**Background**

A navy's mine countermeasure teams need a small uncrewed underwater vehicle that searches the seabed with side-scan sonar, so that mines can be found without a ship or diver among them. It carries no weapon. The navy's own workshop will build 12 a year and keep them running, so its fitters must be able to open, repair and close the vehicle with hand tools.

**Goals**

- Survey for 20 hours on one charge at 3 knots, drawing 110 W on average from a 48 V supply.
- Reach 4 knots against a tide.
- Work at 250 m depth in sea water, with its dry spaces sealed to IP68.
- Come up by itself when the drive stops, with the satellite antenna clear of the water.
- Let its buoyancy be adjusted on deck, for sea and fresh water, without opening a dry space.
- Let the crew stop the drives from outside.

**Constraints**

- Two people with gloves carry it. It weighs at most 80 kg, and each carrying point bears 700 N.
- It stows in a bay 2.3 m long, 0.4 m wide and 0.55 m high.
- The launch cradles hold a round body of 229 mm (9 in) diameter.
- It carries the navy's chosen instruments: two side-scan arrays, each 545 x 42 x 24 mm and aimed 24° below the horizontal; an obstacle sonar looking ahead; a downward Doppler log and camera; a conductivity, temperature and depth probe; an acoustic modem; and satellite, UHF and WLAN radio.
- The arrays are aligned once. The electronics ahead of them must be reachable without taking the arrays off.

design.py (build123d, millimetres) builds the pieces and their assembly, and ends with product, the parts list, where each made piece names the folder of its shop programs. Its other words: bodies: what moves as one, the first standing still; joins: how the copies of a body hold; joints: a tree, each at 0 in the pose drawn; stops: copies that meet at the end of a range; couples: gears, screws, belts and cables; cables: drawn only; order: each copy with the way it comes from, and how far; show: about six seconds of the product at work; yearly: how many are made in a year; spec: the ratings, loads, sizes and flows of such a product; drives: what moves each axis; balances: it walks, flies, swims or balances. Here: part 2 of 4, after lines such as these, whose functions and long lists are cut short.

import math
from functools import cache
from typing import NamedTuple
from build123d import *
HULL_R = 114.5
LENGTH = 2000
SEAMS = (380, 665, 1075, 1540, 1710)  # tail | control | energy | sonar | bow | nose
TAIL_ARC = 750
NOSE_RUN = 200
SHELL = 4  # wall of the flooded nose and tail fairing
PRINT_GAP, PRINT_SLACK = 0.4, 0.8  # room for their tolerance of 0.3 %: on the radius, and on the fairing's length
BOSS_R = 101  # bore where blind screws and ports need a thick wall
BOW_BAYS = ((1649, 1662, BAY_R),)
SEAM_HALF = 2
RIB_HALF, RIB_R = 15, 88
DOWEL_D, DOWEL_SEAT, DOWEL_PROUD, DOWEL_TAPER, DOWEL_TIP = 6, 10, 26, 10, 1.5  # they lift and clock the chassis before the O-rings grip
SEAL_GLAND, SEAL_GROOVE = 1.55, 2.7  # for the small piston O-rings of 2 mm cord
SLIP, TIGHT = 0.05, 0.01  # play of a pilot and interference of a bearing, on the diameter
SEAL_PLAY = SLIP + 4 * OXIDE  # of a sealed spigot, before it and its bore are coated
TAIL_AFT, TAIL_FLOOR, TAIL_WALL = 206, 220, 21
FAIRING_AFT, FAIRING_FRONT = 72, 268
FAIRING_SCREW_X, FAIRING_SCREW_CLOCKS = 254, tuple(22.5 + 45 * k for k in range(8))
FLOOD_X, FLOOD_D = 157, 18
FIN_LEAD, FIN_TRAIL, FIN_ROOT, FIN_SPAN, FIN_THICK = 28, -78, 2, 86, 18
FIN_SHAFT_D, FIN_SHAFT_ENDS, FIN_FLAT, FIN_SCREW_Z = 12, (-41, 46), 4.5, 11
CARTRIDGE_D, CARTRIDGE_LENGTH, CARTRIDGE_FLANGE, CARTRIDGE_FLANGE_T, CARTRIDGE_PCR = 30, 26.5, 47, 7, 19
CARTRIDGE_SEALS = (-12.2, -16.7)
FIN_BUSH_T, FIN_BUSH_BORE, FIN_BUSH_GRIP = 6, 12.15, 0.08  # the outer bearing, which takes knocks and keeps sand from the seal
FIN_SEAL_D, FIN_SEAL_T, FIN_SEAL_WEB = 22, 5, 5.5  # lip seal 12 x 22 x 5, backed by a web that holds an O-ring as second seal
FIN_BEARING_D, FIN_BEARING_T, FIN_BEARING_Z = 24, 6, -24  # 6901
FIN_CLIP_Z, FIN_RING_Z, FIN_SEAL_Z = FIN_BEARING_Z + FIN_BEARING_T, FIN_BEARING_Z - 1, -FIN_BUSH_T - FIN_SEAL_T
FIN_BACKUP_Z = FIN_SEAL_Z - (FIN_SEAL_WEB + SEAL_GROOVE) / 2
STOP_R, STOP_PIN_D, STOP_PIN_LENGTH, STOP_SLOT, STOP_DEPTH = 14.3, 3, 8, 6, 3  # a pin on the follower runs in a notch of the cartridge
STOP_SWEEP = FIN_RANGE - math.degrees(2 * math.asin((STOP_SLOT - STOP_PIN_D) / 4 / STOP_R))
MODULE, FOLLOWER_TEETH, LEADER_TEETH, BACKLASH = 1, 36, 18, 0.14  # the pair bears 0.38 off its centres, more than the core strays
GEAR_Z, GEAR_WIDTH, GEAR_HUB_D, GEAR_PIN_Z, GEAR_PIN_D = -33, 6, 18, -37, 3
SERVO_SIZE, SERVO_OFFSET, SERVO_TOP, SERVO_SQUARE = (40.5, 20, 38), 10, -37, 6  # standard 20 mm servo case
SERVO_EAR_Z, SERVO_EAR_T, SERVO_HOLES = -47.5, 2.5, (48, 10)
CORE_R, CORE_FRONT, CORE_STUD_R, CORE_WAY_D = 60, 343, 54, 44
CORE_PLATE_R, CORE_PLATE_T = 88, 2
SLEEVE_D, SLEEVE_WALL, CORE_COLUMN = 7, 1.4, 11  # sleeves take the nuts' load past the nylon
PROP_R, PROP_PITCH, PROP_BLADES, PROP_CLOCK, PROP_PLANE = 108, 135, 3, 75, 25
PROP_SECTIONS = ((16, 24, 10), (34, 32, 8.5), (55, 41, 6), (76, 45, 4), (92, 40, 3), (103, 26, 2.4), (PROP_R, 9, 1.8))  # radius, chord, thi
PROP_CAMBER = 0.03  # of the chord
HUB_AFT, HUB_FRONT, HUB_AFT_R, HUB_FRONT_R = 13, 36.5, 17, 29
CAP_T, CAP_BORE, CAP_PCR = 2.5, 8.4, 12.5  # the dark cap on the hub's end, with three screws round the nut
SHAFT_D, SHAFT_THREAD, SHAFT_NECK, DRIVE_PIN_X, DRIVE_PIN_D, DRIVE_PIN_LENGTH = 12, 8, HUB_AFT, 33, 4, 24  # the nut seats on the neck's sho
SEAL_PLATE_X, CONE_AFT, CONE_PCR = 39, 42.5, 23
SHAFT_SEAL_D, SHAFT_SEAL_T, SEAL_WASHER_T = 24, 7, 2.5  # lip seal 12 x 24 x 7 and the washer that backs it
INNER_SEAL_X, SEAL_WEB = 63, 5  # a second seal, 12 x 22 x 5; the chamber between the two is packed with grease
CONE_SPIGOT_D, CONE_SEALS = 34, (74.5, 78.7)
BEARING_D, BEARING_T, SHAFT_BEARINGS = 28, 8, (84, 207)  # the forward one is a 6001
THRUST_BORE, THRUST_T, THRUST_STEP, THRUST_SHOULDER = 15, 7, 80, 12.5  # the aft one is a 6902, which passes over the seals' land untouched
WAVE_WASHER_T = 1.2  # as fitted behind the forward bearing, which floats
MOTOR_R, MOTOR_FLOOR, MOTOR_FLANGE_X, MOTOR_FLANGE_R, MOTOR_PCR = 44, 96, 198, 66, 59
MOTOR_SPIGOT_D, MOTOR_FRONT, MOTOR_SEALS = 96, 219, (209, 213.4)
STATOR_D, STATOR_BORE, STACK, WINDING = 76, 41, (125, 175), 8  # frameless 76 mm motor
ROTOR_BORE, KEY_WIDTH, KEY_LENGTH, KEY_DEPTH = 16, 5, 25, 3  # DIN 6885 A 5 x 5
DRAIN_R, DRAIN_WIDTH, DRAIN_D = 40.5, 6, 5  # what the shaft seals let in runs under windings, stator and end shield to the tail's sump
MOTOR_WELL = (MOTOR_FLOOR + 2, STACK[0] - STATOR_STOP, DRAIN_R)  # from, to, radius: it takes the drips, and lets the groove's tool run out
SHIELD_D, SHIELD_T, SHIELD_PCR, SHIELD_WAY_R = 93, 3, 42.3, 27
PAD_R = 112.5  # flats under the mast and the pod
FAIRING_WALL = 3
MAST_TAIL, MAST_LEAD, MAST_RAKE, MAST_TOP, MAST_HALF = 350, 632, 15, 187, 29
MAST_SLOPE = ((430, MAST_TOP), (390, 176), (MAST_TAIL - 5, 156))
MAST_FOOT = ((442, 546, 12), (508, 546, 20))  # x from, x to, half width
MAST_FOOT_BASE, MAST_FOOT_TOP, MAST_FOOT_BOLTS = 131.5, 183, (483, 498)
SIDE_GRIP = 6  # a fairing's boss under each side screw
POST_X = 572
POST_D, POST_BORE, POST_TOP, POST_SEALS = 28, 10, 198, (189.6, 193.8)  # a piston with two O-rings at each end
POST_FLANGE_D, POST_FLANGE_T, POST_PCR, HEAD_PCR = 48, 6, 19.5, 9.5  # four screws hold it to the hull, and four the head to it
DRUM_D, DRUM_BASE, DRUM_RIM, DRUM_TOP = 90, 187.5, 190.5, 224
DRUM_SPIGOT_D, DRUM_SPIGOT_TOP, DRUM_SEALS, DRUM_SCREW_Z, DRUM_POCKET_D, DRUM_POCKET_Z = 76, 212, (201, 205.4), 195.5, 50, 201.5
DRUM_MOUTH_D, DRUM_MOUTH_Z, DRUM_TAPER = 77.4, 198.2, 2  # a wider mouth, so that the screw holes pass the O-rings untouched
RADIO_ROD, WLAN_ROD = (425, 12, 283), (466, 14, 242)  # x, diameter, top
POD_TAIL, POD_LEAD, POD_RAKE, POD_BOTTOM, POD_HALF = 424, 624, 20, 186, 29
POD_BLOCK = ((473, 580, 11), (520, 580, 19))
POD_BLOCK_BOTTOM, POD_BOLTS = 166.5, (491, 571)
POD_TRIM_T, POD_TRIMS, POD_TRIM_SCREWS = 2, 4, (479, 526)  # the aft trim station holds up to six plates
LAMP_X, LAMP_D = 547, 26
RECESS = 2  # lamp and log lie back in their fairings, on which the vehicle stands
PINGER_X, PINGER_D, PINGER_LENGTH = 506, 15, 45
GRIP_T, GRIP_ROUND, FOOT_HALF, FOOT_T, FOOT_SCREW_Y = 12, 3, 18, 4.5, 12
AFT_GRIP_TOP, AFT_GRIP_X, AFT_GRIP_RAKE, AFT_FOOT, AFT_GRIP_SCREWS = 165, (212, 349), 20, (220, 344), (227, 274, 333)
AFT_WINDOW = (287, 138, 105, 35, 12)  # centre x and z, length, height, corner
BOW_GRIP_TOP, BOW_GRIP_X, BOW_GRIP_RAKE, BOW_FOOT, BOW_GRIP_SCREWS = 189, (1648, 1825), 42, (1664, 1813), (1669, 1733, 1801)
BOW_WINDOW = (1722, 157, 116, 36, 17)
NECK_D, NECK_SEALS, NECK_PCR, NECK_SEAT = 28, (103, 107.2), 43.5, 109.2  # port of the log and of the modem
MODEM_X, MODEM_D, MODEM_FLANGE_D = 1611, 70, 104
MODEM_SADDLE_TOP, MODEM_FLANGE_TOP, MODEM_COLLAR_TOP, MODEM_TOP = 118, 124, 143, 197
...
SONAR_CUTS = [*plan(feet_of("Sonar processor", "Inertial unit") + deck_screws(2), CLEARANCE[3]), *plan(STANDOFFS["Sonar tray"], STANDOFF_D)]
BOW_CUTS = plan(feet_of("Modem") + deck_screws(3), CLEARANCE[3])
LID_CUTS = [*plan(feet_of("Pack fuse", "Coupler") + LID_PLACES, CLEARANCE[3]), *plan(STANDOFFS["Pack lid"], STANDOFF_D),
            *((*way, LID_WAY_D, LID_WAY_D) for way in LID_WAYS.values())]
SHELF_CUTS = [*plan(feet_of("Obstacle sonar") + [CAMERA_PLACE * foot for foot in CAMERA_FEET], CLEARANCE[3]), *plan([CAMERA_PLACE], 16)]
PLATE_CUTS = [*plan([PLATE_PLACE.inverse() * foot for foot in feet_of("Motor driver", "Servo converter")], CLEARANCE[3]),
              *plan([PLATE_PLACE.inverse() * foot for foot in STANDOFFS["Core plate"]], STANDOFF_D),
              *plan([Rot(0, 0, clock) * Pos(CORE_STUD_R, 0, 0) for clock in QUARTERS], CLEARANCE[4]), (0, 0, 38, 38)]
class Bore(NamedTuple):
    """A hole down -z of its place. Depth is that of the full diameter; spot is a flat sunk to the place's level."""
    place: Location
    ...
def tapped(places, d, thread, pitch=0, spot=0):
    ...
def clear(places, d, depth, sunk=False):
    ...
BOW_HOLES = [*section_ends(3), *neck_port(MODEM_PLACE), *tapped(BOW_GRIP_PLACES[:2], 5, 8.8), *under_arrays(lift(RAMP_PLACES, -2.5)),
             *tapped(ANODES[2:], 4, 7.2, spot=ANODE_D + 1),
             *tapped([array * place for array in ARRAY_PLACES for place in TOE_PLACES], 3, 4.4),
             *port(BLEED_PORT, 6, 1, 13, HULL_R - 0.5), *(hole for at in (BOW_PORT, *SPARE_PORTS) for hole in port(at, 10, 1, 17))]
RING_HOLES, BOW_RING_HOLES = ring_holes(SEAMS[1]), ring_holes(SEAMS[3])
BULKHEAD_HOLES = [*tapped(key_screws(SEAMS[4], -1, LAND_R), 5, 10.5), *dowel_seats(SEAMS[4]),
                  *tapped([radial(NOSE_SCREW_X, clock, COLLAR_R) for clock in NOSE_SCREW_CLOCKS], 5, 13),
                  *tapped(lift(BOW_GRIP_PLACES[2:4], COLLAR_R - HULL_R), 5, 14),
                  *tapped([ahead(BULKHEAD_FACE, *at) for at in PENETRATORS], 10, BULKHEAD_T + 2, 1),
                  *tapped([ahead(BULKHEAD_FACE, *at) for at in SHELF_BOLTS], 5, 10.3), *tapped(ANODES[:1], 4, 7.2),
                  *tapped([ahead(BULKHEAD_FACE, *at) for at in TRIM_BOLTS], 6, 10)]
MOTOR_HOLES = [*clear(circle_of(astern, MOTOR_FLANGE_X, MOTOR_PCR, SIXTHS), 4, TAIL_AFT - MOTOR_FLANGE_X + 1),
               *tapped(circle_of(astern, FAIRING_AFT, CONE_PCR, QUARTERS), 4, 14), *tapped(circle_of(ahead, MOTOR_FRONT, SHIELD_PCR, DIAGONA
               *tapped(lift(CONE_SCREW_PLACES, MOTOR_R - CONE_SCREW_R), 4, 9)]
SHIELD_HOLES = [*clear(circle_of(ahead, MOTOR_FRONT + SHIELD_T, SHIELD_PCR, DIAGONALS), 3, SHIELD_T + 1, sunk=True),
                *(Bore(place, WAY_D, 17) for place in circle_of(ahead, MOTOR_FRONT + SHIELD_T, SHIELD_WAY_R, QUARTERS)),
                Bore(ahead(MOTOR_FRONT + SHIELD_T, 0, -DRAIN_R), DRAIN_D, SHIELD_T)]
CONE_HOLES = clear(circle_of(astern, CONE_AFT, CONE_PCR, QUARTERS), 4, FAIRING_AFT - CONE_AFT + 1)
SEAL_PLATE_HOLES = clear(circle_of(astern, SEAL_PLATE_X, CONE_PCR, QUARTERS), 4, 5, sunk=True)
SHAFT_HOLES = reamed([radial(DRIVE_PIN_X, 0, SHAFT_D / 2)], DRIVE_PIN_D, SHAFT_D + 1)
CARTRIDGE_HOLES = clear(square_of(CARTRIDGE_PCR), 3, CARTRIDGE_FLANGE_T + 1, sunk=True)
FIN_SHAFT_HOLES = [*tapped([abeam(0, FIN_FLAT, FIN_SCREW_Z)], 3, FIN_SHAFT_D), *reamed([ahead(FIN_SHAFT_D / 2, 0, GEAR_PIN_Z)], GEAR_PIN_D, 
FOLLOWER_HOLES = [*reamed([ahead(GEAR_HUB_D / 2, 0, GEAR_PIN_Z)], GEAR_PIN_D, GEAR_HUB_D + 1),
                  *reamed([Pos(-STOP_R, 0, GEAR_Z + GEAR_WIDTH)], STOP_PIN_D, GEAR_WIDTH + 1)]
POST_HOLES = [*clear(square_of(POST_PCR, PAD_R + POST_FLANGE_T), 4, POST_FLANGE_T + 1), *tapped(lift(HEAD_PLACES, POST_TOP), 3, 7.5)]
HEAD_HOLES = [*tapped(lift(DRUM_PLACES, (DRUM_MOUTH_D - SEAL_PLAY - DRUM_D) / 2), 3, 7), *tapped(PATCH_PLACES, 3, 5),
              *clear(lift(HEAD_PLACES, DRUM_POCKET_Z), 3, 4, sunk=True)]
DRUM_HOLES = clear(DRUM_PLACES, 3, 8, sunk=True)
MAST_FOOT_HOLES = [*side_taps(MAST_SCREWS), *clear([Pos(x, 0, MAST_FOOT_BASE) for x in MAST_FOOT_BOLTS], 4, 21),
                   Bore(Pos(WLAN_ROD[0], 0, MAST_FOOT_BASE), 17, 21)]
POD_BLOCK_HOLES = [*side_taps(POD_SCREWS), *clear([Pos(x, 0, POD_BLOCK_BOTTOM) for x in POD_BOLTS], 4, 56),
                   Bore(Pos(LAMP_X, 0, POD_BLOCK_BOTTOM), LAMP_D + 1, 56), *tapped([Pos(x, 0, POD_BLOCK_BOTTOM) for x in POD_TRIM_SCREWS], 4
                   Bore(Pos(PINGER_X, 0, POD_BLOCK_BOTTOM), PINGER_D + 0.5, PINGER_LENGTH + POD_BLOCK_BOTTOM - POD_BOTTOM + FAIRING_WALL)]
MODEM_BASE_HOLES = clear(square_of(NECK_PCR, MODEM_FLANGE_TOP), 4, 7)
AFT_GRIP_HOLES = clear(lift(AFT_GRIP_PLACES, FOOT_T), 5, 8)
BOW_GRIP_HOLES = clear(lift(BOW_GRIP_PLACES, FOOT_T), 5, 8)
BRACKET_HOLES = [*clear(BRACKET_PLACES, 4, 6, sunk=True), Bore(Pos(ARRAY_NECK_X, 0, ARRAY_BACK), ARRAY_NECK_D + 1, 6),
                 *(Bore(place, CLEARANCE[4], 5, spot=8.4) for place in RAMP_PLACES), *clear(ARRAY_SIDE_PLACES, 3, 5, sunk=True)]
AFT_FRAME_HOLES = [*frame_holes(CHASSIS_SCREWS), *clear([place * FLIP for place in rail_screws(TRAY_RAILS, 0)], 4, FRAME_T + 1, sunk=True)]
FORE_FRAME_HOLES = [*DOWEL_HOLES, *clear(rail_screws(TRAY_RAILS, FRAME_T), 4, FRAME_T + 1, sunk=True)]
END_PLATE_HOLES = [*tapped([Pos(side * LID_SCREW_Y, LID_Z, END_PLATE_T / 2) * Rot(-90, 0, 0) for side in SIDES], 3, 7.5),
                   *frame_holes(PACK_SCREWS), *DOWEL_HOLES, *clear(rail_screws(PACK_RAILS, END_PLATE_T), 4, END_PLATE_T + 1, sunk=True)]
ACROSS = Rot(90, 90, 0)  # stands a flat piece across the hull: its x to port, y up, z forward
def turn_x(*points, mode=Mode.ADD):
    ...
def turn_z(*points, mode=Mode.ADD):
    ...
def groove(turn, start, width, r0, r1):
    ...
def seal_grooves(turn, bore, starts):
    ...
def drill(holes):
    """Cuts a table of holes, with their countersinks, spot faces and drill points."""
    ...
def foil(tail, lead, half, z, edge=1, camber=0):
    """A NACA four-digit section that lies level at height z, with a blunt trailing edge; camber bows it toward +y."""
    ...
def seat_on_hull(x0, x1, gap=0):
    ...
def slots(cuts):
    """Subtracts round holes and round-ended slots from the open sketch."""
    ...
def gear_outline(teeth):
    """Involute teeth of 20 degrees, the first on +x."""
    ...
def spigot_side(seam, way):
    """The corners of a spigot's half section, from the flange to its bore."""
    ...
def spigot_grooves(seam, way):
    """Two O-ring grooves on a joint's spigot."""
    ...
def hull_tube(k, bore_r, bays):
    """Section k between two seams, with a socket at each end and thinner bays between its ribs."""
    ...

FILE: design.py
def make_bow_hull():
    with BuildPart() as part:
        hull_tube(3, BOSS_R, BOW_BAYS)
        drill(BOW_HOLES)
    return part.part


def joint_ring(holes):
    with BuildPart() as part:
        turn_x(*spigot_side(0, 1), (RIB_HALF, RIB_R, 1), (-RIB_HALF, RIB_R, 1), *spigot_side(0, -1)[::-1])
        for way in SIDES:
            spigot_grooves(0, way)
        drill(holes)
    return part.part


def make_joint_ring():
    return joint_ring(RING_HOLES)


def make_bow_ring():
    """Its key screws stand clear of the brackets and the guard that reach across this joint."""
    return joint_ring(BOW_RING_HOLES)


def make_chassis_dowel():
    r = (DOWEL_D + 2 * TIGHT) / 2
    with BuildPart() as part:
        turn_z((-DOWEL_SEAT, 0), (-DOWEL_SEAT, r, 0.5), (DOWEL_PROUD - DOWEL_TAPER, r), (DOWEL_PROUD, DOWEL_TIP / 2), (DOWEL_PROUD, 0))
    return part.part


def make_bulkhead():
    seam = SEAMS[4]
    with BuildPart() as part:
        turn_x((seam - RIB_HALF, 0), *spigot_side(seam, -1)[::-1], (seam + SEAM_HALF, HULL_R, 0.3), (seam + SEAM_HALF, COLLAR_R),
               (COLLAR_END, COLLAR_R, 1), (COLLAR_END, COLLAR_BORE_R, 0.5), (BULKHEAD_FACE, COLLAR_BORE_R), (BULKHEAD_FACE, 0))
        spigot_grooves(seam, -1)
        drill(BULKHEAD_HOLES)
    return part.part


def make_nose():
    aft, shoulder, collar = SEAMS[4] + SEAM_HALF, LENGTH - NOSE_RUN, COLLAR_R + PRINT_GAP
    with BuildPart() as part:
        with BuildSketch():
            with BuildLine():
                Polyline((shoulder, HULL_R), (aft, HULL_R), (aft, collar + 0.8), (aft + 0.8, collar), (COLLAR_END, collar),
                         (COLLAR_END + 6, HULL_R - SHELL), (shoulder, HULL_R - SHELL))
                EllipticalCenterArc((shoulder, 0), NOSE_RUN - SHELL, HULL_R - SHELL, start_angle=0, arc_size=90)
                Line((LENGTH - SHELL, 0), (LENGTH, 0))
                EllipticalCenterArc((shoulder, 0), NOSE_RUN, HULL_R, start_angle=0, arc_size=90)
            make_face()
        revolve(axis=Axis.X)
        with Locations((BOW_GRIP_SCREWS[2], 0, HULL_R - 2.5)):  # pad for the handle's inserts
            Box(20, 2 * FOOT_HALF + 4, 13, align=DOWN)
        drill([*clear([radial(NOSE_SCREW_X, clock) for clock in NOSE_SCREW_CLOCKS], 5, 8, sunk=True), *clear(BOW_GRIP_PLACES[2:4], 5, 9),
               *(Bore(place, 6, 18) for place in BOW_GRIP_PLACES[4:])])
        with Locations(radial(CAMERA_X, 180)):  # the camera looks down through the flood hole
            Cylinder(CAMERA_D / 2 - 2, 24, mode=Mode.SUBTRACT)
        with Locations(radial(BOW_FOOT[1] + 22, 0)):  # air vent
            Cylinder(2, 24, mode=Mode.SUBTRACT)
        with Locations(radial(NOSE_VENT_X, 0)):
            Cylinder(NOSE_VENT_D / 2, 32, align=DOWN, mode=Mode.SUBTRACT)
    return part.part


def make_tail_fairing():
    """Only its front edge is located, on the housing's shoulder: its aft end stops short of the end cone, and the screws there stand in slots."""
    aft, front, wall, seat = FAIRING_AFT + PRINT_SLACK, FAIRING_FRONT, SHELL, MOTOR_R + PRINT_GAP
    with BuildPart() as part:
        with BuildSketch():
            with BuildLine():
                RadiusArc((aft, tail_r(aft)), (front, tail_r(front)), TAIL_ARC)
                Line((front, tail_r(front)), (front, tail_r(front, wall)))
                RadiusArc((MOTOR_FLOOR, tail_r(MOTOR_FLOOR, wall)), (front, tail_r(front, wall)), TAIL_ARC - wall)
                Polyline((MOTOR_FLOOR, tail_r(MOTOR_FLOOR, wall)), (MOTOR_FLOOR - 4, seat), (aft, seat), (aft, tail_r(aft)))
            make_face()
        revolve(axis=Axis.X)
        for fin in FINS:
            with BuildSketch(Plane(fin)):
                with Locations((20, 0)):
                    SlotCenterToCenter(40, CARTRIDGE_FLANGE + 0.8)
            extrude(amount=12, both=True, mode=Mode.SUBTRACT)
        for width, depth in ((CLEARANCE[4], -7), (8.4, 8)):
            with BuildSketch(*(Plane(place) for place in CONE_SCREW_PLACES)):
                SlotCenterToCenter(2 * PRINT_SLACK, width)
            extrude(amount=depth, mode=Mode.SUBTRACT)
        drill([*clear([on_tail(FAIRING_SCREW_X, clock) for clock in FAIRING_SCREW_CLOCKS], 4, 6, sunk=True), *clear(AFT_GRIP_PLACES[:2], 5, 7),
               *(Bore(on_tail(FLOOD_X, clock), FLOOD_D, 7) for clock in (0, 180))])
    return part.part


# ================================================================ thruster
def make_motor_housing():
    spigot, bore, seat = (MOTOR_SPIGOT_D - SEAL_PLAY) / 2, STATOR_D / 2, SHAFT_BEARINGS[0]
    with BuildPart() as part:
        turn_x((FAIRING_AFT, CONE_SPIGOT_D / 2, 0.8), (FAIRING_AFT, MOTOR_R, 0.5), (MOTOR_FLANGE_X, MOTOR_R), (MOTOR_FLANGE_X, MOTOR_FLANGE_R, 0.5),
               (TAIL_AFT, MOTOR_FLANGE_R, 0.5), (TAIL_AFT, spigot), (MOTOR_FRONT, spigot, 0.8), (MOTOR_FRONT, bore, 0.5), (STACK[0], bore),
               (STACK[0], bore - 2),
               (MOTOR_FLOOR, bore - 2), (MOTOR_FLOOR, THRUST_SHOULDER), (seat + THRUST_T, THRUST_SHOULDER), (seat + THRUST_T, BEARING_D / 2),
               (seat, BEARING_D / 2, 0.5), (seat, CONE_SPIGOT_D / 2))
        groove(turn_x, MOTOR_WELL[0], MOTOR_WELL[1] - MOTOR_WELL[0], bore - 3, DRAIN_R)
        with BuildSketch(Plane.YZ.offset(MOTOR_WELL[1])):
            Rectangle(DRAIN_WIDTH, DRAIN_R, align=(Align.CENTER, Align.MAX))
        extrude(amount=MOTOR_FRONT - MOTOR_WELL[1], mode=Mode.SUBTRACT)
        seal_grooves(turn_x, MOTOR_SPIGOT_D, MOTOR_SEALS)
        drill(MOTOR_HOLES)
    return part.part


def make_end_shield():
    """The forward bearing slides in its H7 seat, so that the shaft may grow; a wave washer keeps both bearings loaded."""
    seat, pilot, bore = SHAFT_BEARINGS[1], (STATOR_D - SLIP) / 2, BEARING_D / 2
    floor = seat + BEARING_T + WAVE_WASHER_T
    with BuildPart() as part:
        turn_x((seat, bore, 0.5), (seat, pilot, 0.8), (MOTOR_FRONT, pilot), (MOTOR_FRONT, SHIELD_D / 2), (MOTOR_FRONT + SHIELD_T, SHIELD_D / 2, 0.3),
               (MOTOR_FRONT + SHIELD_T, 10), (floor, 10), (floor, bore))
        drill(SHIELD_HOLES)
    return part.part


def make_end_cone():
    """Carries the two shaft seals, and clamps the thrust bearing's outer ring with its spigot."""
    spigot, step, end = (CONE_SPIGOT_D - SEAL_PLAY) / 2, CONE_AFT + SHAFT_SEAL_T + SEAL_WASHER_T, SHAFT_BEARINGS[0]
    web, way, inner, outer = INNER_SEAL_X + SEAL_WEB, SHAFT_D / 2 + 0.3, FIN_SEAL_D / 2, SHAFT_SEAL_D / 2
    with BuildPart() as part:
        with BuildSketch():
            with BuildLine():
                RadiusArc((CONE_AFT, tail_r(CONE_AFT)), (FAIRING_AFT, tail_r(FAIRING_AFT)), TAIL_ARC)
                Polyline((FAIRING_AFT, tail_r(FAIRING_AFT)), (FAIRING_AFT, spigot), (end - 0.8, spigot), (end, spigot - 0.8), (end, THRUST_SHOULDER),
                         (web, THRUST_SHOULDER), (web, way), (INNER_SEAL_X, way), (INNER_SEAL_X, inner), (step + 0.8, inner), (step, inner + 0.3),
                         (step, outer), (CONE_AFT + 1, outer), (CONE_AFT, outer + 0.4), (CONE_AFT, tail_r(CONE_AFT)))
            make_face()
        revolve(axis=Axis.X)
        seal_grooves(turn_x, CONE_SPIGOT_D, CONE_SEALS)
        drill(CONE_HOLES)
    return part.part


def make_seal_plate():
    with BuildPart() as part:
        turn_x((SEAL_PLATE_X, 7), (SEAL_PLATE_X, tail_r(SEAL_PLATE_X)), (CONE_AFT, tail_r(CONE_AFT)), (CONE_AFT, 7))
        drill(SEAL_PLATE_HOLES)
    return part.part


def make_propeller_shaft():
    r, thread, shoulder, end = (SHAFT_D + TIGHT) / 2, SHAFT_THREAD / 2, SHAFT_BEARINGS[0] + THRUST_T, SHAFT_BEARINGS[1] + BEARING_T
    land, thrust, seat, web = SHAFT_D / 2, (THRUST_BORE + TIGHT) / 2, (ROTOR_BORE - 0.03) / 2, 7.5
    with BuildPart() as part:
        turn_x((0, 0), (0, thread, 0.9), (SHAFT_NECK, thread), (SHAFT_NECK, land, 0.5, 1.5), (THRUST_STEP, land), (THRUST_STEP, thrust, 0.5),
               (shoulder, thrust), (shoulder, 9), (STACK[0] - 8, 9), (STACK[0] - 8, 10), (STACK[0], 10), (STACK[0], seat), (STACK[1] + 1, seat),
               (STACK[1] + 2.5, web), (SHAFT_BEARINGS[1], web), (SHAFT_BEARINGS[1], r), (end, r, 0.5), (end, 0))
        groove(turn_x, SHAFT_NECK - 2.5, 2.5, thread - 0.9, thread + 0.5)  # thread relief
        groove(turn_x, SHAFT_BEARINGS[0] - 1.1, 1.1, 7.15, thrust + 1)  # DIN 471
        with BuildSketch(Plane.XY.offset(ROTOR_BORE / 2 - KEY_DEPTH)):
            with Locations((sum(STACK) / 2, 0)):
                SlotOverall(KEY_LENGTH, KEY_WIDTH)
        extrude(amount=KEY_WIDTH, mode=Mode.SUBTRACT)
        drill(SHAFT_HOLES)
    return part.part


def make_propeller():
    """The hub lies unsqueezed between its cap, which the nut draws onto the shaft's shoulder, and the drive pin, which takes the thrust."""
    with BuildPart() as blade:
        loft([foil(-chord / 2, chord / 2, thick / 2, 0, 0.45, PROP_CAMBER * chord).moved(
            Pos(PROP_PLANE, 0, r) * Rot(0, 0, 270 + math.degrees(math.atan(PROP_PITCH / (2 * math.pi * r))))) for r, chord, thick in PROP_SECTIONS])
    with BuildPart() as part:
        with BuildSketch():
            with BuildLine():
                RadiusArc((HUB_AFT, HUB_AFT_R), (HUB_FRONT, HUB_FRONT_R), 60)
                Polyline((HUB_FRONT, HUB_FRONT_R), (HUB_FRONT, SHAFT_D / 2 + 0.1), (HUB_AFT, SHAFT_D / 2 + 0.1), (HUB_AFT, HUB_AFT_R))
            make_face()
        revolve(axis=Axis.X)
        with Locations(*(Rot(360 / PROP_BLADES * k, 0, 0) for k in range(PROP_BLADES))):
            add(blade.part)
        with BuildSketch():  # the slot in which the drive pin beds
            with Locations((DRIVE_PIN_X - DRIVE_PIN_D / 2, 0)):
                SlotOverall(12, DRIVE_PIN_D + 0.2, align=(Align.MIN, Align.CENTER))
        extrude(amount=(DRIVE_PIN_LENGTH + 1) / 2, both=True, mode=Mode.SUBTRACT)
        with Locations(*CAP_PLACES):
            Cylinder(TAPPING_PILOT / 2, 9, align=DOWN, mode=Mode.SUBTRACT)
    return part.part


def make_hub_cap():
    with BuildPart() as part:
        with BuildSketch():
            Circle(HUB_AFT_R)
            slots([(0, 0, CAP_BORE, CAP_BORE), *plan([astern(HUB_AFT).inverse() * place for place in CAP_PLACES], TAPPING_CLEARANCE)])
        extrude(amount=CAP_T)
    return part.part


# ================================================================ fins
FIN_SCREW = abeam(0, FIN_THICK / 2 - 0.2, FIN_SCREW_Z)


def make_fin():
    with BuildPart() as part:
        extrude(foil(FIN_TRAIL, FIN_LEAD, FIN_THICK / 2, FIN_ROOT, 0.8), FIN_SPAN, dir=(0, 0, 1))
        with BuildSketch(Plane.XY.offset(FIN_ROOT)):  # D-bore for the shaft
            Circle(FIN_SHAFT_D / 2 + 0.2)
            with Locations((0, FIN_FLAT)):
                Rectangle(FIN_SHAFT_D, 5, align=(Align.CENTER, Align.MIN), mode=Mode.SUBTRACT)
        extrude(amount=FIN_SHAFT_ENDS[1] - FIN_ROOT + 1, mode=Mode.SUBTRACT)
        drill(clear([FIN_SCREW], 3, 5, sunk=True))
    return part.part


def make_fin_shaft():
    """Its flat passes the seals under a fitting sleeve."""
    r, gear_seat, (bottom, top) = (FIN_SHAFT_D + TIGHT) / 2, (FIN_SHAFT_D - 0.02) / 2, FIN_SHAFT_ENDS
    with BuildPart() as part:
        turn_z((bottom, 0), (bottom, gear_seat, 0.5), (FIN_BEARING_Z - 1, gear_seat), (FIN_BEARING_Z, r), (top, r, 1.5, 0.5), (top, 0))
        groove(turn_z, FIN_CLIP_Z, 1.1, 5.75, r + 1)  # DIN 471
        with Locations((0, FIN_FLAT, FIN_ROOT)):
            Box(FIN_SHAFT_D, 5, top, align=(Align.CENTER, Align.MIN, Align.MIN), mode=Mode.SUBTRACT)
        drill(FIN_SHAFT_HOLES)
    return part.part


def stop_notch():
    with BuildSketch() as notch:
        SlotArc(CenterArc((0, 0), STOP_R, 180 - STOP_SWEEP, 2 * STOP_SWEEP, mode=Mode.PRIVATE), STOP_SLOT)
    return notch.sketch

def make_fin_cartridge():
    """Seal and bush go in from outside and the bearing from inside, each against the web between them."""
    body, bore, web, web_r = (CARTRIDGE_D - SEAL_PLAY) / 2, FIN_BEARING_D / 2, FIN_SEAL_Z - FIN_SEAL_WEB, FIN_SHAFT_D / 2 + 0.15
    with BuildPart() as part:
        turn_z((0, FIN_SEAL_D / 2, 0.4), (0, CARTRIDGE_FLANGE / 2, 0.5), (-CARTRIDGE_FLANGE_T, CARTRIDGE_FLANGE / 2), (-CARTRIDGE_FLANGE_T, body),
               (-CARTRIDGE_LENGTH, body, 0.8), (-CARTRIDGE_LENGTH, bore, 0.4), (FIN_CLIP_Z, bore), (FIN_CLIP_Z, bore - 1.5), (web, bore - 1.5), (web, web_r),
               (FIN_SEAL_Z, web_r), (FIN_SEAL_Z, FIN_SEAL_D / 2))
        groove(turn_z, FIN_RING_Z, 1.1, bore - 1, bore + 0.5)  # spiral retaining ring
        groove(turn_z, FIN_BACKUP_Z, SEAL_GROOVE, web_r - 1, FIN_SHAFT_D / 2 + SEAL_GLAND)
        seal_grooves(turn_z, CARTRIDGE_D, CARTRIDGE_SEALS)
        extrude(stop_notch().moved(Pos(0, 0, -CARTRIDGE_LENGTH)), STOP_DEPTH, dir=(0, 0, 1), mode=Mode.SUBTRACT)
        drill(CARTRIDGE_HOLES)
    return part.part


def make_fin_bush():
    bore, seat = FIN_BUSH_BORE / 2, (FIN_SEAL_D + FIN_BUSH_GRIP) / 2
    with BuildPart() as part:
        turn_z((-FIN_BUSH_T, bore, 0.3), (-FIN_BUSH_T, seat, 0.3), (0, seat), (0, bore))
    return part.part


def make_follower_gear():
    with BuildPart() as part:
        extrude(gear_outline(FOLLOWER_TEETH).moved(Pos(0, 0, GEAR_Z)), GEAR_WIDTH, dir=(0, 0, 1))
        turn_z((FIN_SHAFT_ENDS[0], 0), (FIN_SHAFT_ENDS[0], GEAR_HUB_D / 2, 0.5), (GEAR_Z + 1, GEAR_HUB_D / 2), (GEAR_Z + 1, 7.2), (FIN_BEARING_Z, 7.2),
               (FIN_BEARING_Z, 0))
        bore = FIN_SHAFT_D / 2
        turn_z((FIN_SHAFT_ENDS[0], 0), (FIN_SHAFT_ENDS[0], bore), (FIN_BEARING_Z - 0.3, bore), (FIN_BEARING_Z, bore + 0.3), (FIN_BEARING_Z, 0),
               mode=Mode.SUBTRACT)
        drill(FOLLOWER_HOLES)
    return part.part


def make_leader_gear():
    with BuildPart() as part:
        extrude(gear_outline(LEADER_TEETH).moved(Pos(0, 0, GEAR_Z)), GEAR_WIDTH, dir=(0, 0, 1))
        with BuildSketch(Plane.XY.offset(GEAR_Z)):
            Rectangle(SERVO_SQUARE, SERVO_SQUARE)
        extrude(amount=GEAR_WIDTH, mode=Mode.SUBTRACT)
    return part.part


def make_servo_core():
    """Carries the four servos, and slides into the tail on four sleeved studs, with the fins against their stops; these also give the servos their zero."""
    with BuildPart() as part:
        turn_x((TAIL_FLOOR, SHIELD_D / 2 + 0.2, 0.8), (TAIL_FLOOR, CORE_R), (TAIL_FLOOR + 6, CORE_R), (TAIL_FLOOR + 6, SHIELD_D / 2 + 0.2))
        for x in (276, 334):
            turn_x((x, CORE_WAY_D / 2), (x, CORE_STUD_R + 3), (x + 4, CORE_STUD_R + 3), (x + 4, CORE_WAY_D / 2))
        with Locations(*circle_of(ahead, TAIL_FLOOR, CORE_STUD_R, QUARTERS)):
            Box(CORE_COLUMN, CORE_COLUMN, CORE_FRONT - TAIL_FLOOR, align=UP)
            Cylinder(SLEEVE_D / 2 + 0.15, CORE_FRONT - TAIL_FLOOR, align=UP, mode=Mode.SUBTRACT)
        with Locations(*(fin * Pos(SERVO_MIDDLE, 0, SERVO_EAR_Z) for fin in FINS)):
            Box(SERVO_HOLES[0] + 9, SERVO_SIZE[1] + 7, 16, align=DOWN)
            Box(SERVO_SIZE[0] + 0.6, SERVO_SIZE[1] + 0.6, SERVO_SIZE[2], align=DOWN, mode=Mode.SUBTRACT)
        with Locations(*(fin * screw for fin in FINS for screw in SERVO_SCREWS)):
            Cylinder(TAPPING_PILOT / 2, 9, align=DOWN, mode=Mode.SUBTRACT)
    return part.part


def make_core_sleeve():
    with BuildPart() as part:
        with BuildSketch():
            Circle(SLEEVE_D / 2)
            Circle(SLEEVE_D / 2 - SLEEVE_WALL, mode=Mode.SUBTRACT)
        extrude(amount=CORE_FRONT - TAIL_FLOOR)
    return part.part


def make_core_plate():
    with BuildPart() as part:
        with BuildSketch():
            Circle(CORE_PLATE_R)
            slots(PLATE_CUTS)
        extrude(amount=-CORE_PLATE_T)
    return part.part


# ================================================================ mast and pod
def side_bosses(places):
    """A fairing's inner bosses, which reach its block, with sunk seats for the side screws."""
    with Locations(*places):
        Cylinder(6, SIDE_GRIP + 0.5, align=UP)
    drill([Bore(place, CLEARANCE[4], SIDE_GRIP + 1, spot=8.4) for place in lift(places, SIDE_GRIP)])


def mast_body(wall):
    root = HULL_R - 15
    with BuildPart() as body:
        loft([foil(MAST_TAIL + 8 * wall, MAST_LEAD - wall, MAST_HALF + 1 - wall, root - wall, 1.5),
              foil(MAST_TAIL + 8 * wall, MAST_LEAD - MAST_RAKE - wall, MAST_HALF - wall, MAST_TOP - wall, 1.5)])
        with BuildSketch(Plane.XZ):
            with BuildLine():
                slope = [(x, z - wall) for x, z in MAST_SLOPE]
                ThreePointArc(*slope)
                Polyline(slope[2], (slope[2][0], MAST_TOP + 5), (slope[0][0], MAST_TOP + 5), slope[0])
            make_face()
        extrude(amount=MAST_HALF, both=True, mode=Mode.SUBTRACT)
    return body.part


def make_mast_fairing():
    with BuildPart() as part:
        add(mast_body(0))
        add(mast_body(FAIRING_WALL), mode=Mode.SUBTRACT)
        seat_on_hull(MAST_TAIL - 5, MAST_LEAD + 5, 0.3)
        side_bosses(MAST_PLACES)
        for x, d in ((POST_X, POST_D), RADIO_ROD[:2], WLAN_ROD[:2]):
            with Locations((x, 0, MAST_TOP)):
                Cylinder(d / 2 + 0.5, 20, mode=Mode.SUBTRACT)
    return part.part


def block_plan(widths):
    """Narrow aft and wide forward, to lie inside a fairing."""
    with BuildSketch() as outline:
        for x0, x1, half in widths:
            with Locations(((x0 + x1) / 2, 0)):
                Rectangle(x1 - x0, 2 * half)
        step, narrow = widths[1][0], widths[0][2]
        fillet([v for v in outline.vertices() if abs(v.X - step) > 0.1], 5)
        fillet([v for v in outline.vertices() if abs(v.X - step) < 0.1 and abs(v.Y) < narrow + 0.1], 6.5)
    return outline.sketch.moved(Pos(0, 0, PAD_R))


def make_mast_foot():
    with BuildPart() as part:
        extrude(block_plan(MAST_FOOT), MAST_FOOT_TOP - PAD_R)
        with Locations((MAST_FOOT[1][0], 0, MAST_FOOT_BASE)):
            Box(100, 60, 60, align=(Align.MAX, Align.CENTER, Align.MIN), mode=Mode.SUBTRACT)
        drill(MAST_FOOT_HOLES)
    return part.part


def make_mast_post():
    """Plugs into the hull and is screwed down by its flange; the fairing lifts off over it."""
    r, bore, flange = (POST_D - SEAL_PLAY) / 2, POST_BORE / 2, PAD_R + POST_FLANGE_T
    with BuildPart() as part:
        turn_z((BOSS_R, bore, 0.5), (BOSS_R, r, 0.8), (PAD_R, r), (PAD_R, POST_FLANGE_D / 2, 0.5), (flange, POST_FLANGE_D / 2, 0.5), (flange, r),
               (POST_TOP, r, 0.8), (POST_TOP, bore))
        seal_grooves(turn_z, POST_D, NECK_SEALS + POST_SEALS)
        drill(POST_HOLES)
    return part.part


def make_mast_head():
    """The floor of the drum."""
    land, spigot, step = (DRUM_MOUTH_D - SEAL_PLAY) / 2, (DRUM_SPIGOT_D - SEAL_PLAY) / 2, DRUM_MOUTH_Z - 0.4
    with BuildPart() as part:
        turn_z((DRUM_BASE, POST_D / 2, 1), (DRUM_BASE, DRUM_D / 2, 0.5), (DRUM_RIM, DRUM_D / 2), (DRUM_RIM, land), (step, land), (step + DRUM_TAPER, spigot),
               (DRUM_SPIGOT_TOP, spigot, 1), (DRUM_SPIGOT_TOP, DRUM_POCKET_D / 2, 0.5), (DRUM_POCKET_Z, DRUM_POCKET_D / 2), (DRUM_POCKET_Z, POST_BORE / 2),
               (POST_TOP, POST_BORE / 2), (POST_TOP, POST_D / 2))
        seal_grooves(turn_z, DRUM_SPIGOT_D, DRUM_SEALS)
        drill(HEAD_HOLES)
    return part.part


def make_mast_drum():
    mouth, bore = DRUM_MOUTH_D / 2, DRUM_SPIGOT_D / 2
    with BuildPart() as part:
        turn_z((DRUM_RIM, mouth, 0.5), (DRUM_RIM, DRUM_D / 2), (DRUM_TOP, DRUM_D / 2), (DRUM_TOP, 0), (DRUM_SPIGOT_TOP, 0), (DRUM_SPIGOT_TOP, bore),
               (DRUM_MOUTH_Z + DRUM_TAPER, bore), (DRUM_MOUTH_Z, mouth))
        fillet(part.edges().group_by(Axis.Z)[-1], 2.5)
        drill(DRUM_HOLES)
    return part.part


def make_pod_fairing():
    root = HULL_R - 15
    with BuildPart() as part:
        for wall, mode in ((0, Mode.ADD), (FAIRING_WALL, Mode.SUBTRACT)):
            loft([foil(POD_TAIL + 6 * wall, POD_LEAD - wall, POD_HALF - wall, root - wall, 1.5),
                  foil(POD_TAIL + 4 + 6 * wall, POD_LEAD - POD_RAKE - wall, POD_HALF - wall, POD_BOTTOM - wall, 1.5)], mode=mode)
        seat_on_hull(POD_TAIL - 5, POD_LEAD + 5, 0.3)
        side_bosses(POD_PLACES)
        with Locations((LAMP_X, 0, POD_BOTTOM)):
            Cylinder(LAMP_D / 2 + 0.5, 20, mode=Mode.SUBTRACT)
    return part.part


def make_pod_block():
    with BuildPart() as part:
        extrude(block_plan(POD_BLOCK), POD_BLOCK_BOTTOM - PAD_R)
        drill(POD_BLOCK_HOLES)
    return part.part


def make_pod_trim():
    with BuildPart() as part:
        with BuildSketch():
            add(block_plan(POD_BLOCK).moved(Pos(0, 0, -PAD_R)))
            slots([(x, 0, d, d) for x, d in ((LAMP_X, LAMP_D + 1), (PINGER_X, PINGER_D + 1), *((x, 8) for x in POD_BOLTS),
                                             *((x, CLEARANCE[4]) for x in POD_TRIM_SCREWS))])
        extrude(amount=POD_TRIM_T)
    return part.part


# ================================================================ handles
def window_of(window):
    x, z, length, height, corner = window
    with Locations((x, z)):
        RectangleRounded(length, height, corner, mode=Mode.SUBTRACT)


def round_grip(part, keeps_square):
    """Rounds the edges that a hand meets, on both faces."""
    faces = part.faces().filter_by(Axis.Y)
    fillet([edge for face in faces for edge in face.edges() if not keeps_square(edge.center())], GRIP_ROUND)


def make_aft_handle():
    (aft, front), (f0, f1), low = AFT_GRIP_X, AFT_FOOT, 90
    with BuildPart() as part:
        with BuildSketch(Plane.XZ) as side:
            Polygon((aft, low), (front, low), (front, AFT_GRIP_TOP), (aft + AFT_GRIP_RAKE, AFT_GRIP_TOP), align=None)
            fillet(side.vertices().group_by(Axis.Y)[-1], 16)
            window_of(AFT_WINDOW)
        extrude(amount=GRIP_T / 2, both=True)
        round_grip(part, lambda at: at.Z < low + 1)
        with BuildSketch(Plane.XZ):
            with BuildLine():
                RadiusArc((f0, tail_r(f0, -FOOT_T)), (f1, tail_r(f1, -FOOT_T)), TAIL_ARC + FOOT_T)
                Polyline((f1, tail_r(f1, -FOOT_T)), (f1, low), (f0, low), (f0, tail_r(f0, -FOOT_T)))
            make_face()
        extrude(amount=FOOT_HALF, both=True)
        with BuildSketch():  # the underside follows the tail
            with BuildLine():
                RadiusArc((aft - 5, tail_r(aft - 5)), (front + 5, tail_r(front + 5)), TAIL_ARC)
                Polyline((front + 5, tail_r(front + 5)), (front + 5, 0), (aft - 5, 0), (aft - 5, tail_r(aft - 5)))
            make_face()
        revolve(axis=Axis.X, mode=Mode.SUBTRACT)
        drill(AFT_GRIP_HOLES)
    return part.part


def make_bow_handle():
    (aft, front), (f0, f1), low, step = BOW_GRIP_X, BOW_FOOT, 110, MODEM_FLANGE_TOP + 2
    with BuildPart() as part:
        with BuildSketch(Plane.XZ) as side:
            Polygon((f0, low), (front, low), (front - BOW_GRIP_RAKE, BOW_GRIP_TOP), (aft, BOW_GRIP_TOP), (aft, step + 10), (f0, step - 4), align=None)
            fillet(side.vertices().group_by(Axis.Y)[-1].sort_by(Axis.X)[-1], 16)
            fillet([v for v in side.vertices() if abs(v.Y - step + 4) < 0.1], 6.5)
            window_of(BOW_WINDOW)
        extrude(amount=GRIP_T / 2, both=True)
        round_grip(part, lambda at: at.Z < low + 1 or at.X < f0 + 0.2)
        with Locations(((f0 + f1) / 2, 0, low)):
            Box(f1 - f0, 2 * FOOT_HALF, HULL_R + FOOT_T - low, align=UP)
        seat_on_hull(aft, front + 5)
        drill(BOW_GRIP_HOLES)
    return part.part


# ================================================================ sensor mounts
def make_modem_base():
    neck, thread = (NECK_D - SEAL_PLAY) / 2, MODEM_COLLAR_TOP - MODEM_STEM - 4
    with BuildPart() as part:
        turn_z((BOSS_R, 7, 0.5), (BOSS_R, neck, 0.8), (MODEM_SADDLE_TOP, neck), (MODEM_SADDLE_TOP, MODEM_FLANGE_D / 2, 0.5),
               (MODEM_FLANGE_TOP, MODEM_FLANGE_D / 2, 2),
               (MODEM_FLANGE_TOP, MODEM_D / 2), (MODEM_COLLAR_TOP, MODEM_D / 2, 0.5), (MODEM_COLLAR_TOP, MODEM_THREAD / 2, 0.5), (thread, MODEM_THREAD / 2),
               (thread, 7))
        seal_grooves(turn_z, NECK_D, NECK_SEALS)
        drill(MODEM_BASE_HOLES)
    return part.part


def saddle_holes(z):
    drill([*clear(square_of(NECK_PCR, z), 4, 20), Bore(Pos(0, 0, z), NECK_D + 0.6, 20)])


def make_modem_saddle():
    with BuildPart() as part:
        with Locations((0, 0, MODEM_SADDLE_TOP)):
            Cylinder(MODEM_FLANGE_D / 2, 25, align=DOWN)
        seat_on_hull(-MODEM_FLANGE_D, MODEM_FLANGE_D)
        saddle_holes(MODEM_SADDLE_TOP)
    return part.part


def make_log_blister():
    with BuildPart() as part:
        with Locations((0, 0, LOG_FACE + RECESS)):
            Cylinder(BLISTER_D / 2, 47, align=DOWN)
            fillet(part.edges().group_by(Axis.Z)[-1], 7.5)
            Cylinder(LOG_D / 2 + 0.3, LOG_FACE + RECESS - LOG_BACK, align=DOWN, mode=Mode.SUBTRACT)
        seat_on_hull(-BLISTER_D, BLISTER_D)
        saddle_holes(LOG_BACK)
    return part.part


def make_probe_guard():
    """The sloping fairing behind the bow drum: it cradles the CTD probe and covers its cable."""
    (aft, front), (f0, f1), low = GUARD_X, GUARD_FOOT, 108
    with BuildPart() as part:
        with BuildSketch(Plane.XZ):
            Polygon((aft - 6, low), (f1, low), (f1, MODEM_FLANGE_TOP + 2), (front, MODEM_FLANGE_TOP + 10), (front, GUARD_TOP), (aft + GUARD_RAKE, GUARD_TOP),
                    align=None)
        extrude(amount=GUARD_HALF, both=True)
        fillet([edge for edge in part.edges() if abs(edge.center().Y) > 1 and edge.center().X < aft + GUARD_RAKE and edge.center().Z > HULL_R], 8)
        with BuildSketch(Plane.XY.offset(low)):
            with Locations(((f0 + f1) / 2, 0)):
                RectangleRounded(f1 - f0, 44, 10)
        extrude(amount=HULL_R + 3 - low)
        with BuildSketch(Plane.YZ.offset(PROBE_CLAMP[0])):
            Polygon((-GUARD_HALF, 155), (GUARD_HALF, 155), (19, 168), (19, PROBE_Z - 0.5), (-19, PROBE_Z - 0.5), (-19, 168), align=None)
        extrude(amount=PROBE_CLAMP[1] - PROBE_CLAMP[0])
        with Locations(ahead(CLAMP_X, 0, PROBE_Z)):
            Cylinder(PROBE_BODY_D / 2, 30, mode=Mode.SUBTRACT)
        with BuildSketch(Plane.XZ):  # cable way
            Polygon((PROBE_PORT[0] - 30, low), (CLAMP_X + 8, low), (CLAMP_X + 8, GUARD_TOP - 3), (PROBE_PORT[0] - 12, GUARD_TOP - 3), align=None)
        extrude(amount=GUARD_HALF - FAIRING_WALL, both=True, mode=Mode.SUBTRACT)
        seat_on_hull(f0 - 5, front)
        drill([*(Bore(place, CLEARANCE[4], 8, spot=8.2) for place in lift(GUARD_PLACES, 3)), *(Bore(place, 4, 9) for place in CLAMP_PLACES),
               Bore(Pos(CLAMP_X, 0, PROBE_Z), PROBE_WAY_D, 20)])
    return part.part


def make_probe_clamp():
    with BuildPart() as part:
        with BuildSketch(Plane.YZ):
            Circle(13)
            with Locations((0, 2.5)):
                Rectangle(38, 5)
            Rectangle(40, 20, align=(Align.CENTER, Align.MAX), mode=Mode.SUBTRACT)
            Circle(PROBE_BODY_D / 2, mode=Mode.SUBTRACT)
        extrude(amount=(PROBE_CLAMP[1] - PROBE_CLAMP[0]) / 2, both=True)
        drill([Bore(Pos(0, place.position.Y, 5), CLEARANCE[3], 6, spot=6.2) for place in CLAMP_PLACES])
    return part.part


def make_array_bracket():
    x0, x1 = BRACKET_X
    with BuildPart() as part:
        with BuildSketch(Plane.XZ):
            Polygon((x0, 108), (x1, 108), (x1, BRACKET_TOE), (BRACKET_RAMP, BRACKET_LIP), (x0, BRACKET_LIP), align=None)
        extrude(amount=BRACKET_HALF, both=True)
        seat_on_hull(x0 - 1, x1 + 1)
        with BuildSketch(Plane.XY.offset(ARRAY_BACK)):
            with Locations((ARRAY_X[1] + 1, 0)):
                RectangleRounded(x1 - x0, 2 * ARRAY_HALF + 0.1, 6.5, align=(Align.MAX, Align.CENTER))
        extrude(amount=20, mode=Mode.SUBTRACT)
        drill(BRACKET_HOLES)
    return part.part


def make_toe_cover():
    x0, x1 = TOE_X
    with BuildPart() as part:
        turn_x((x0, HULL_R), (x0, HULL_R + TOE_T), (x1, HULL_R + TOE_T, 1), (x1, HULL_R))
        with BuildSketch():
            with Locations(((x0 + x1) / 2, 0)):
                RectangleRounded(x1 - x0 + 0.2, 2 * TOE_HALF, 3)
        extrude(amount=2 * HULL_R, mode=Mode.INTERSECT)
        drill(clear(lift(TOE_PLACES, TOE_T), 3, 4))
    return part.part


# ================================================================ chassis and battery
def tray_ends(k):
    """A chassis is screwed to the ring aft of it, and its fore frame slides onto the dowels of the next. Deck and rails lie between the frames."""
    return SEAMS[k] + RIB_HALF + FRAME_T, SEAMS[k + 1] - RIB_HALF - FRAME_GAP - FRAME_T


def frame_below(top):
    Circle(FRAME_R)
    with Locations((0, top)):
        Rectangle(2 * FRAME_R + 2, 2 * FRAME_R, align=(Align.CENTER, Align.MAX), mode=Mode.INTERSECT)


def aft_frame_outline():
    with BuildSketch() as outline:
        frame_below(DECK_Z)
        slots([(0, FRAME_WINDOW[2], *FRAME_WINDOW[:2])])
        for side in SIDES:
            arc = CenterArc((0, 0), TRIM_BOLT_R, 270 + side * TRIM_BOLT_SPREAD - KEEL_SWING, 2 * KEEL_SWING, mode=Mode.PRIVATE)
            SlotArc(arc, CLEARANCE[6], mode=Mode.SUBTRACT)
    return outline.sketch


def fore_frame_outline():
    with BuildSketch() as outline:
        frame_below(DECK_Z)
        with Locations((0, FRAME_ARCH[1])):
            RectangleRounded(FRAME_ARCH[0], FRAME_R, 12, align=(Align.CENTER, Align.MAX), mode=Mode.SUBTRACT)
    return outline.sketch


def make_aft_frame():
    with BuildPart() as part:
        extrude(aft_frame_outline(), FRAME_T, dir=(0, 0, 1))
        drill(AFT_FRAME_HOLES)
    return part.part


def make_fore_frame():
    with BuildPart() as part:
        extrude(fore_frame_outline(), FRAME_T, dir=(0, 0, 1))
        drill(FORE_FRAME_HOLES)
    return part.part


def rail_ends(length):
    return tapped([facing(x, 0, side * RAIL_SCREW_Z) for facing, x in ((astern, 0), (ahead, length)) for side in SIDES], 4, 11.5)


def lightened_rail(length, deck=()):
    """Its length and its holes; the row of large ones has a gap under each of the deck's screws."""
    count = int(length // RAIL_HOLE_PITCH) - 1
    row = [length / 2 + (k - (count - 1) / 2) * RAIL_HOLE_PITCH for k in range(count)]
    return length, [*rail_ends(length), *tapped([Pos(x, 0, RAIL_H / 2) for x in deck], 3, 7),
                    *(Bore(abeam(x, RAIL_T / 2, 0), RAIL_HOLE_D, RAIL_T + 1) for x in row if all(abs(x - at) > RAIL_HOLE_D / 2 + 2 for at in deck))]


def tray_rail(k):
    x0, x1 = tray_ends(k)
    return lightened_rail(x1 - x0, [x - x0 for x in DECK_SCREWS[k]])


def side_rail():
    """Solid behind its strip, and tapped for the cell holder's screws."""
    return PACK_LENGTH, [*rail_ends(PACK_LENGTH), *tapped([Pos(PACK_LENGTH / 2 + x, 0, RAIL_H / 2) for x in HOLDER_X], 4, 11.5)]


def rail(length, holes):
    with BuildPart() as part:
        Box(length, RAIL_T, RAIL_H, align=(Align.MIN, Align.CENTER, Align.CENTER))
        drill(holes)
    return part.part


def make_control_rail():
    return rail(*tray_rail(0))


def make_sonar_rail():
    return rail(*tray_rail(2))


def make_bow_rail():
    return rail(*tray_rail(3))


def make_pack_rail():
    return rail(*lightened_rail(PACK_LENGTH))


def make_side_rail():
    return rail(*side_rail())


def make_rail_strip():
    with BuildPart() as part:
        Box(PACK_LENGTH, RAIL_T, STRIP_T, align=(Align.MIN, Align.CENTER, Align.MIN))
    return part.part


def bend(plane, centre, quarter, t, r, half_length):
    """A right-angle bend about the plane's normal; quarter says which way it lies from its centre."""
    with BuildSketch(plane) as sector:
        with Locations(centre):
            Circle(r + t)
            Circle(r, mode=Mode.SUBTRACT)
            Rectangle(r + t, r + t, align=tuple(Align.MIN if way > 0 else Align.MAX for way in quarter), mode=Mode.INTERSECT)
    extrude(sector.sketch, half_length, both=True)


def tray(k, cuts):
    x0, x1 = tray_ends(k)
    with BuildPart() as part:
        with BuildSketch(Plane.XY.offset(DECK_Z)):
            with Locations(((x0 + x1) / 2, 0)):
                RectangleRounded(x1 - x0 - 1, 2 * DECK_HALVES[k], 3)
            slots(cuts)
        extrude(amount=-SHEET)
    return part.part


def make_control_tray():
    return tray(0, CONTROL_CUTS)


def make_sonar_tray():
    return tray(2, SONAR_CUTS)


def make_bow_tray():
    return tray(3, BOW_CUTS)


def shelf_flange():
    with BuildSketch() as flange:
        with Locations((0, SHELF_Z + SHELF_T)):
            Rectangle(2 * SHELF_HALF, SHELF_TOP - SHELF_Z - SHELF_T, align=(Align.CENTER, Align.MIN))
        fillet(flange.vertices().group_by(Axis.Y)[-1], 5)
        slots([(y, z, CLEARANCE[5], CLEARANCE[5]) for y, z in SHELF_BOLTS])
    return flange.sketch


def shelf_deck():
    with BuildSketch() as deck:
        with Locations((SHELF_END, 0)):
            Rectangle(SHELF_END - BULKHEAD_FACE - 2 * SHELF_T, 2 * SHELF_HALF, align=(Align.MAX, Align.CENTER))
        fillet(deck.vertices().group_by(Axis.X)[-1], 5)
        slots(SHELF_CUTS)
    return deck.sketch


def make_nose_shelf():
    with BuildPart() as part:
        extrude(shelf_deck().moved(Pos(0, 0, SHELF_Z)), -SHELF_T)
        bend(Plane.XZ, (BULKHEAD_FACE + 2 * SHELF_T, SHELF_Z + SHELF_T), (-1, -1), SHELF_T, SHELF_T, SHELF_HALF)
        extrude(shelf_flange().moved(Pos(BULKHEAD_FACE, 0, 0) * ACROSS), SHELF_T, dir=(1, 0, 0))
    return part.part


def trim_weight(thickness):
    """Stainless because it is not magnetic, and coated so that it draws no current from the anodes."""
    with BuildPart() as part:
        with BuildSketch() as outline:
            Circle(TRIM_R)
            with Locations((0, TRIM_TOP)):
                Rectangle(2 * TRIM_HALF, TRIM_R, align=(Align.CENTER, Align.MAX), mode=Mode.INTERSECT)
            fillet([v for v in outline.vertices() if abs(v.X) > TRIM_HALF - 0.1], 3)
            slots([(y, z, CLEARANCE[6], CLEARANCE[6]) for y, z in TRIM_BOLTS])
        extrude(amount=thickness)
    return part.part


def make_trim_plate():
    return trim_weight(TRIM_T)


def make_trim_shim():
    return trim_weight(SHIM_T)


def make_end_plate():
    with BuildPart() as part:
        with BuildSketch():
            frame_below(LID_Z)
        extrude(amount=END_PLATE_T)
        drill(END_PLATE_HOLES)
    return part.part


def make_separator():
    """Silicone foam with adhesive on both faces, drawn at its free thickness."""
    with BuildPart() as part:
        with BuildSketch():
            with Locations((0, CELL_BOTTOM + CELL_SIZE[2] / 2)):
                RectangleRounded(CELL_SIZE[1] - 4, CELL_SIZE[2] - 2, 2)
        extrude(amount=SEPARATOR_T)
    return part.part


def make_bus_bar():
    with BuildPart() as part:
        with BuildSketch():
            SlotCenterToCenter(CELL_PITCH, BAR_WIDTH)
            with GridLocations(CELL_PITCH, 0, 2, 1):
                Circle(CLEARANCE[5] / 2, mode=Mode.SUBTRACT)
        extrude(amount=BAR_T)
    return part.part

def make_cell_holder():
    """Presses the cells down on the floor rails by their shoulders, and walls each bar and lug in by itself, so that no tool bridges two."""
    band, height, post = POCKET_WIDTH + 2 * POCKET_WALL, HOLDER_TOP - HOLDER_Z, HOLDER_Z + HOLDER_T - SIDE_RAIL_Z - RAIL_H / 2
    with BuildPart() as part:
        with Locations((PACK_MIDDLE, 0, HOLDER_Z)):
            Box(HOLDER_LENGTH, 2 * HOLDER_HALF, HOLDER_T, align=UP)
        with Locations(*(side * Pos(0, CELL_POLE_Y, HOLDER_Z) for side in PACK_SIDES)):
            Box(HOLDER_LENGTH, band, height, align=UP)
        with Locations(*lift(LUGS, HOLDER_Z - POLE_TOP)):
            Box(LUG_POCKET + band / 2, band, height, align=(Align.MIN, Align.CENTER, Align.MIN))
        with Locations(*COVER_PLACES):
            Box(8, 8, height, align=DOWN)
            Cylinder(TAPPING_PILOT / 2, 9, align=DOWN, mode=Mode.SUBTRACT)
        with Locations(*HOLDER_PLACES):
            Box(*HOLDER_POST, post, align=DOWN)
            Cylinder(CLEARANCE[5] / 2, post, align=DOWN, mode=Mode.SUBTRACT)  # a size up, for the print's tolerance
        with BuildSketch(*(Plane(bar) for bar in BARS)):
            SlotCenterToCenter(CELL_PITCH, POCKET_WIDTH)
        extrude(amount=height, both=True, mode=Mode.SUBTRACT)
        with BuildSketch(*(Plane(lug) for lug in LUGS)):
            SlotCenterPoint((LUG_POCKET / 2, 0), (0, 0), POCKET_WIDTH)
            Rectangle(CELL_POLE_Y - END_VENT_HALF + 1, LUG_NOTCH, align=(Align.MIN, Align.CENTER))
        extrude(amount=height, both=True, mode=Mode.SUBTRACT)
        with BuildSketch(Plane.XY.offset(HOLDER_Z)):
            for x in CELL_X:
                with Locations((x, 0)):
                    RectangleRounded(POCKET_WIDTH, 2 * (VENT_HALF if x in CELL_X[1:-1] else END_VENT_HALF), 3)
        extrude(amount=HOLDER_T, mode=Mode.SUBTRACT)
        with Locations(*((bar.position.X, math.copysign(CELL_POLE_Y - POCKET_WIDTH / 2, bar.position.Y), HOLDER_TOP) for bar in BARS)):
            Box(TAP_NOTCH, 3 * POCKET_WALL, TAP_NOTCH, align=DOWN, mode=Mode.SUBTRACT)
    return part.part


def make_shoulder_pad():
    """Silicone foam with adhesive on its upper face, drawn at its free thickness."""
    with BuildPart() as part:
        Box(HOLDER_LENGTH, SHOULDER_WIDTH, SHOULDER_T, align=UP)
    return part.part


def make_pole_cover():
    """Shuts one row of pockets before the lid goes on, and stays on when that comes off."""
    with BuildPart() as part:
        with BuildSketch(Plane.XY.offset(HOLDER_TOP)):
            with Locations((0, sum(COVER_Y) / 2)):
                RectangleRounded(HOLDER_LENGTH, COVER_Y[1] - COVER_Y[0], 2)
            slots(plan(COVER_FEET, TAPPING_CLEARANCE + 0.4))
        extrude(amount=COVER_T)
    return part.part


def make_pack_lid():
    with BuildPart() as part:
        with BuildSketch(Plane.XY.offset(LID_Z)):
            with Locations((PACK_MIDDLE, 0)):
                RectangleRounded(PACK_FRONT - PACK_AFT + 6, 2 * LID_HALF, 4)
            slots(LID_CUTS)
        extrude(amount=SHEET)
    return part.part


def bare_board(size, feet):
    with BuildPart() as part:
        with BuildSketch():
            Rectangle(*size)
            slots(plan(feet, 3.2))
        extrude(amount=BOARD_T)
    return part.part


def make_node_board():
    return bare_board(NODE_SIZE, NODE_FEET)


def make_guard_board():
    return bare_board(GUARD_BOARD_SIZE, GUARD_BOARD_FEET)


def make_power_board():
    return bare_board(POWER_SIZE, POWER_FEET)


def make_fuse_board():
    return bare_board(FUSE_BOARD_SIZE, FUSE_BOARD_FEET)


# ================================================================ bought parts, to their catalogue sizes
def key_socket(d, top):
    with BuildSketch(Plane.XY.offset(top)) as hexagon:
        RegularPolygon(0.3 * d, 6, major_radius=False)
    extrude(hexagon.sketch, -0.4 * d, mode=Mode.SUBTRACT)


@cache
def screw(kind, d, length):
    """ISO 4762 cap, ISO 7380 button or ISO 10642 countersunk screw."""
    r, cap = d / 2, {3: 5.5, 4: 7, 5: 8.5, 6: 10}[d] / 2
    head, top = {"ISO4762": ([(0, r), (0, cap), (d, cap, 0.1 * d)], d),
                 "ISO7380": ([(0, r), (0, 0.95 * d), (0.08 * d, 0.95 * d), (0.3 * d, 0.8 * d), (0.55 * d, 0.42 * d)], 0.55 * d),
                 "ISO10642": ([(r - SUNK_HEAD * r, r), (0, SUNK_HEAD * r)], 0)}[kind]
    with BuildPart() as part:
        turn_z((-length, 0), (-length, r, 0.1 * d), *head, (top, 0))
        key_socket(d, top)
    return part.part


def tapping_screw():
    with BuildPart() as part:
        turn_z((-9.5, 0), (-9.5, 0.3), (-7.2, 1.45), (0, 1.45), (0, 2.75), (2.4, 2.75, 1), (2.4, 0))
    return part.part


@cache
def tube(bore, outside, height, z=0):
    with BuildPart() as part:
        turn_z((z, bore / 2), (z, outside / 2), (z + height, outside / 2), (z + height, bore / 2))
    return part.part


@cache
def pin(d, length, z=0):
    with BuildPart() as part:
        turn_z((z, 0), (z, d / 2, 0.1 * d), (z + length, d / 2, 0.1 * d), (z + length, 0))
    return part.part


@cache
def spring_pin(d, length):
    """ISO 8752, as fitted: its slit is shut."""
    with BuildPart() as part:
        turn_z((0, 0.3 * d), (0, d / 2, 0.1 * d), (length, d / 2, 0.1 * d), (length, 0.3 * d))
    return part.part


def lock_nut(d, flats, height, collar):
    with BuildPart() as part:
        with BuildSketch():
            RegularPolygon(flats / 2, 6, major_radius=False)
        extrude(amount=height)
        turn_z((height, 0), (height, 0.47 * flats), (collar, 0.4 * flats), (collar, 0))
        Hole(d / 2)
    return part.part


@cache
def o_ring(bore, cord):
    with BuildPart() as part:
        Torus((bore + cord) / 2, cord / 2)
    return part.part
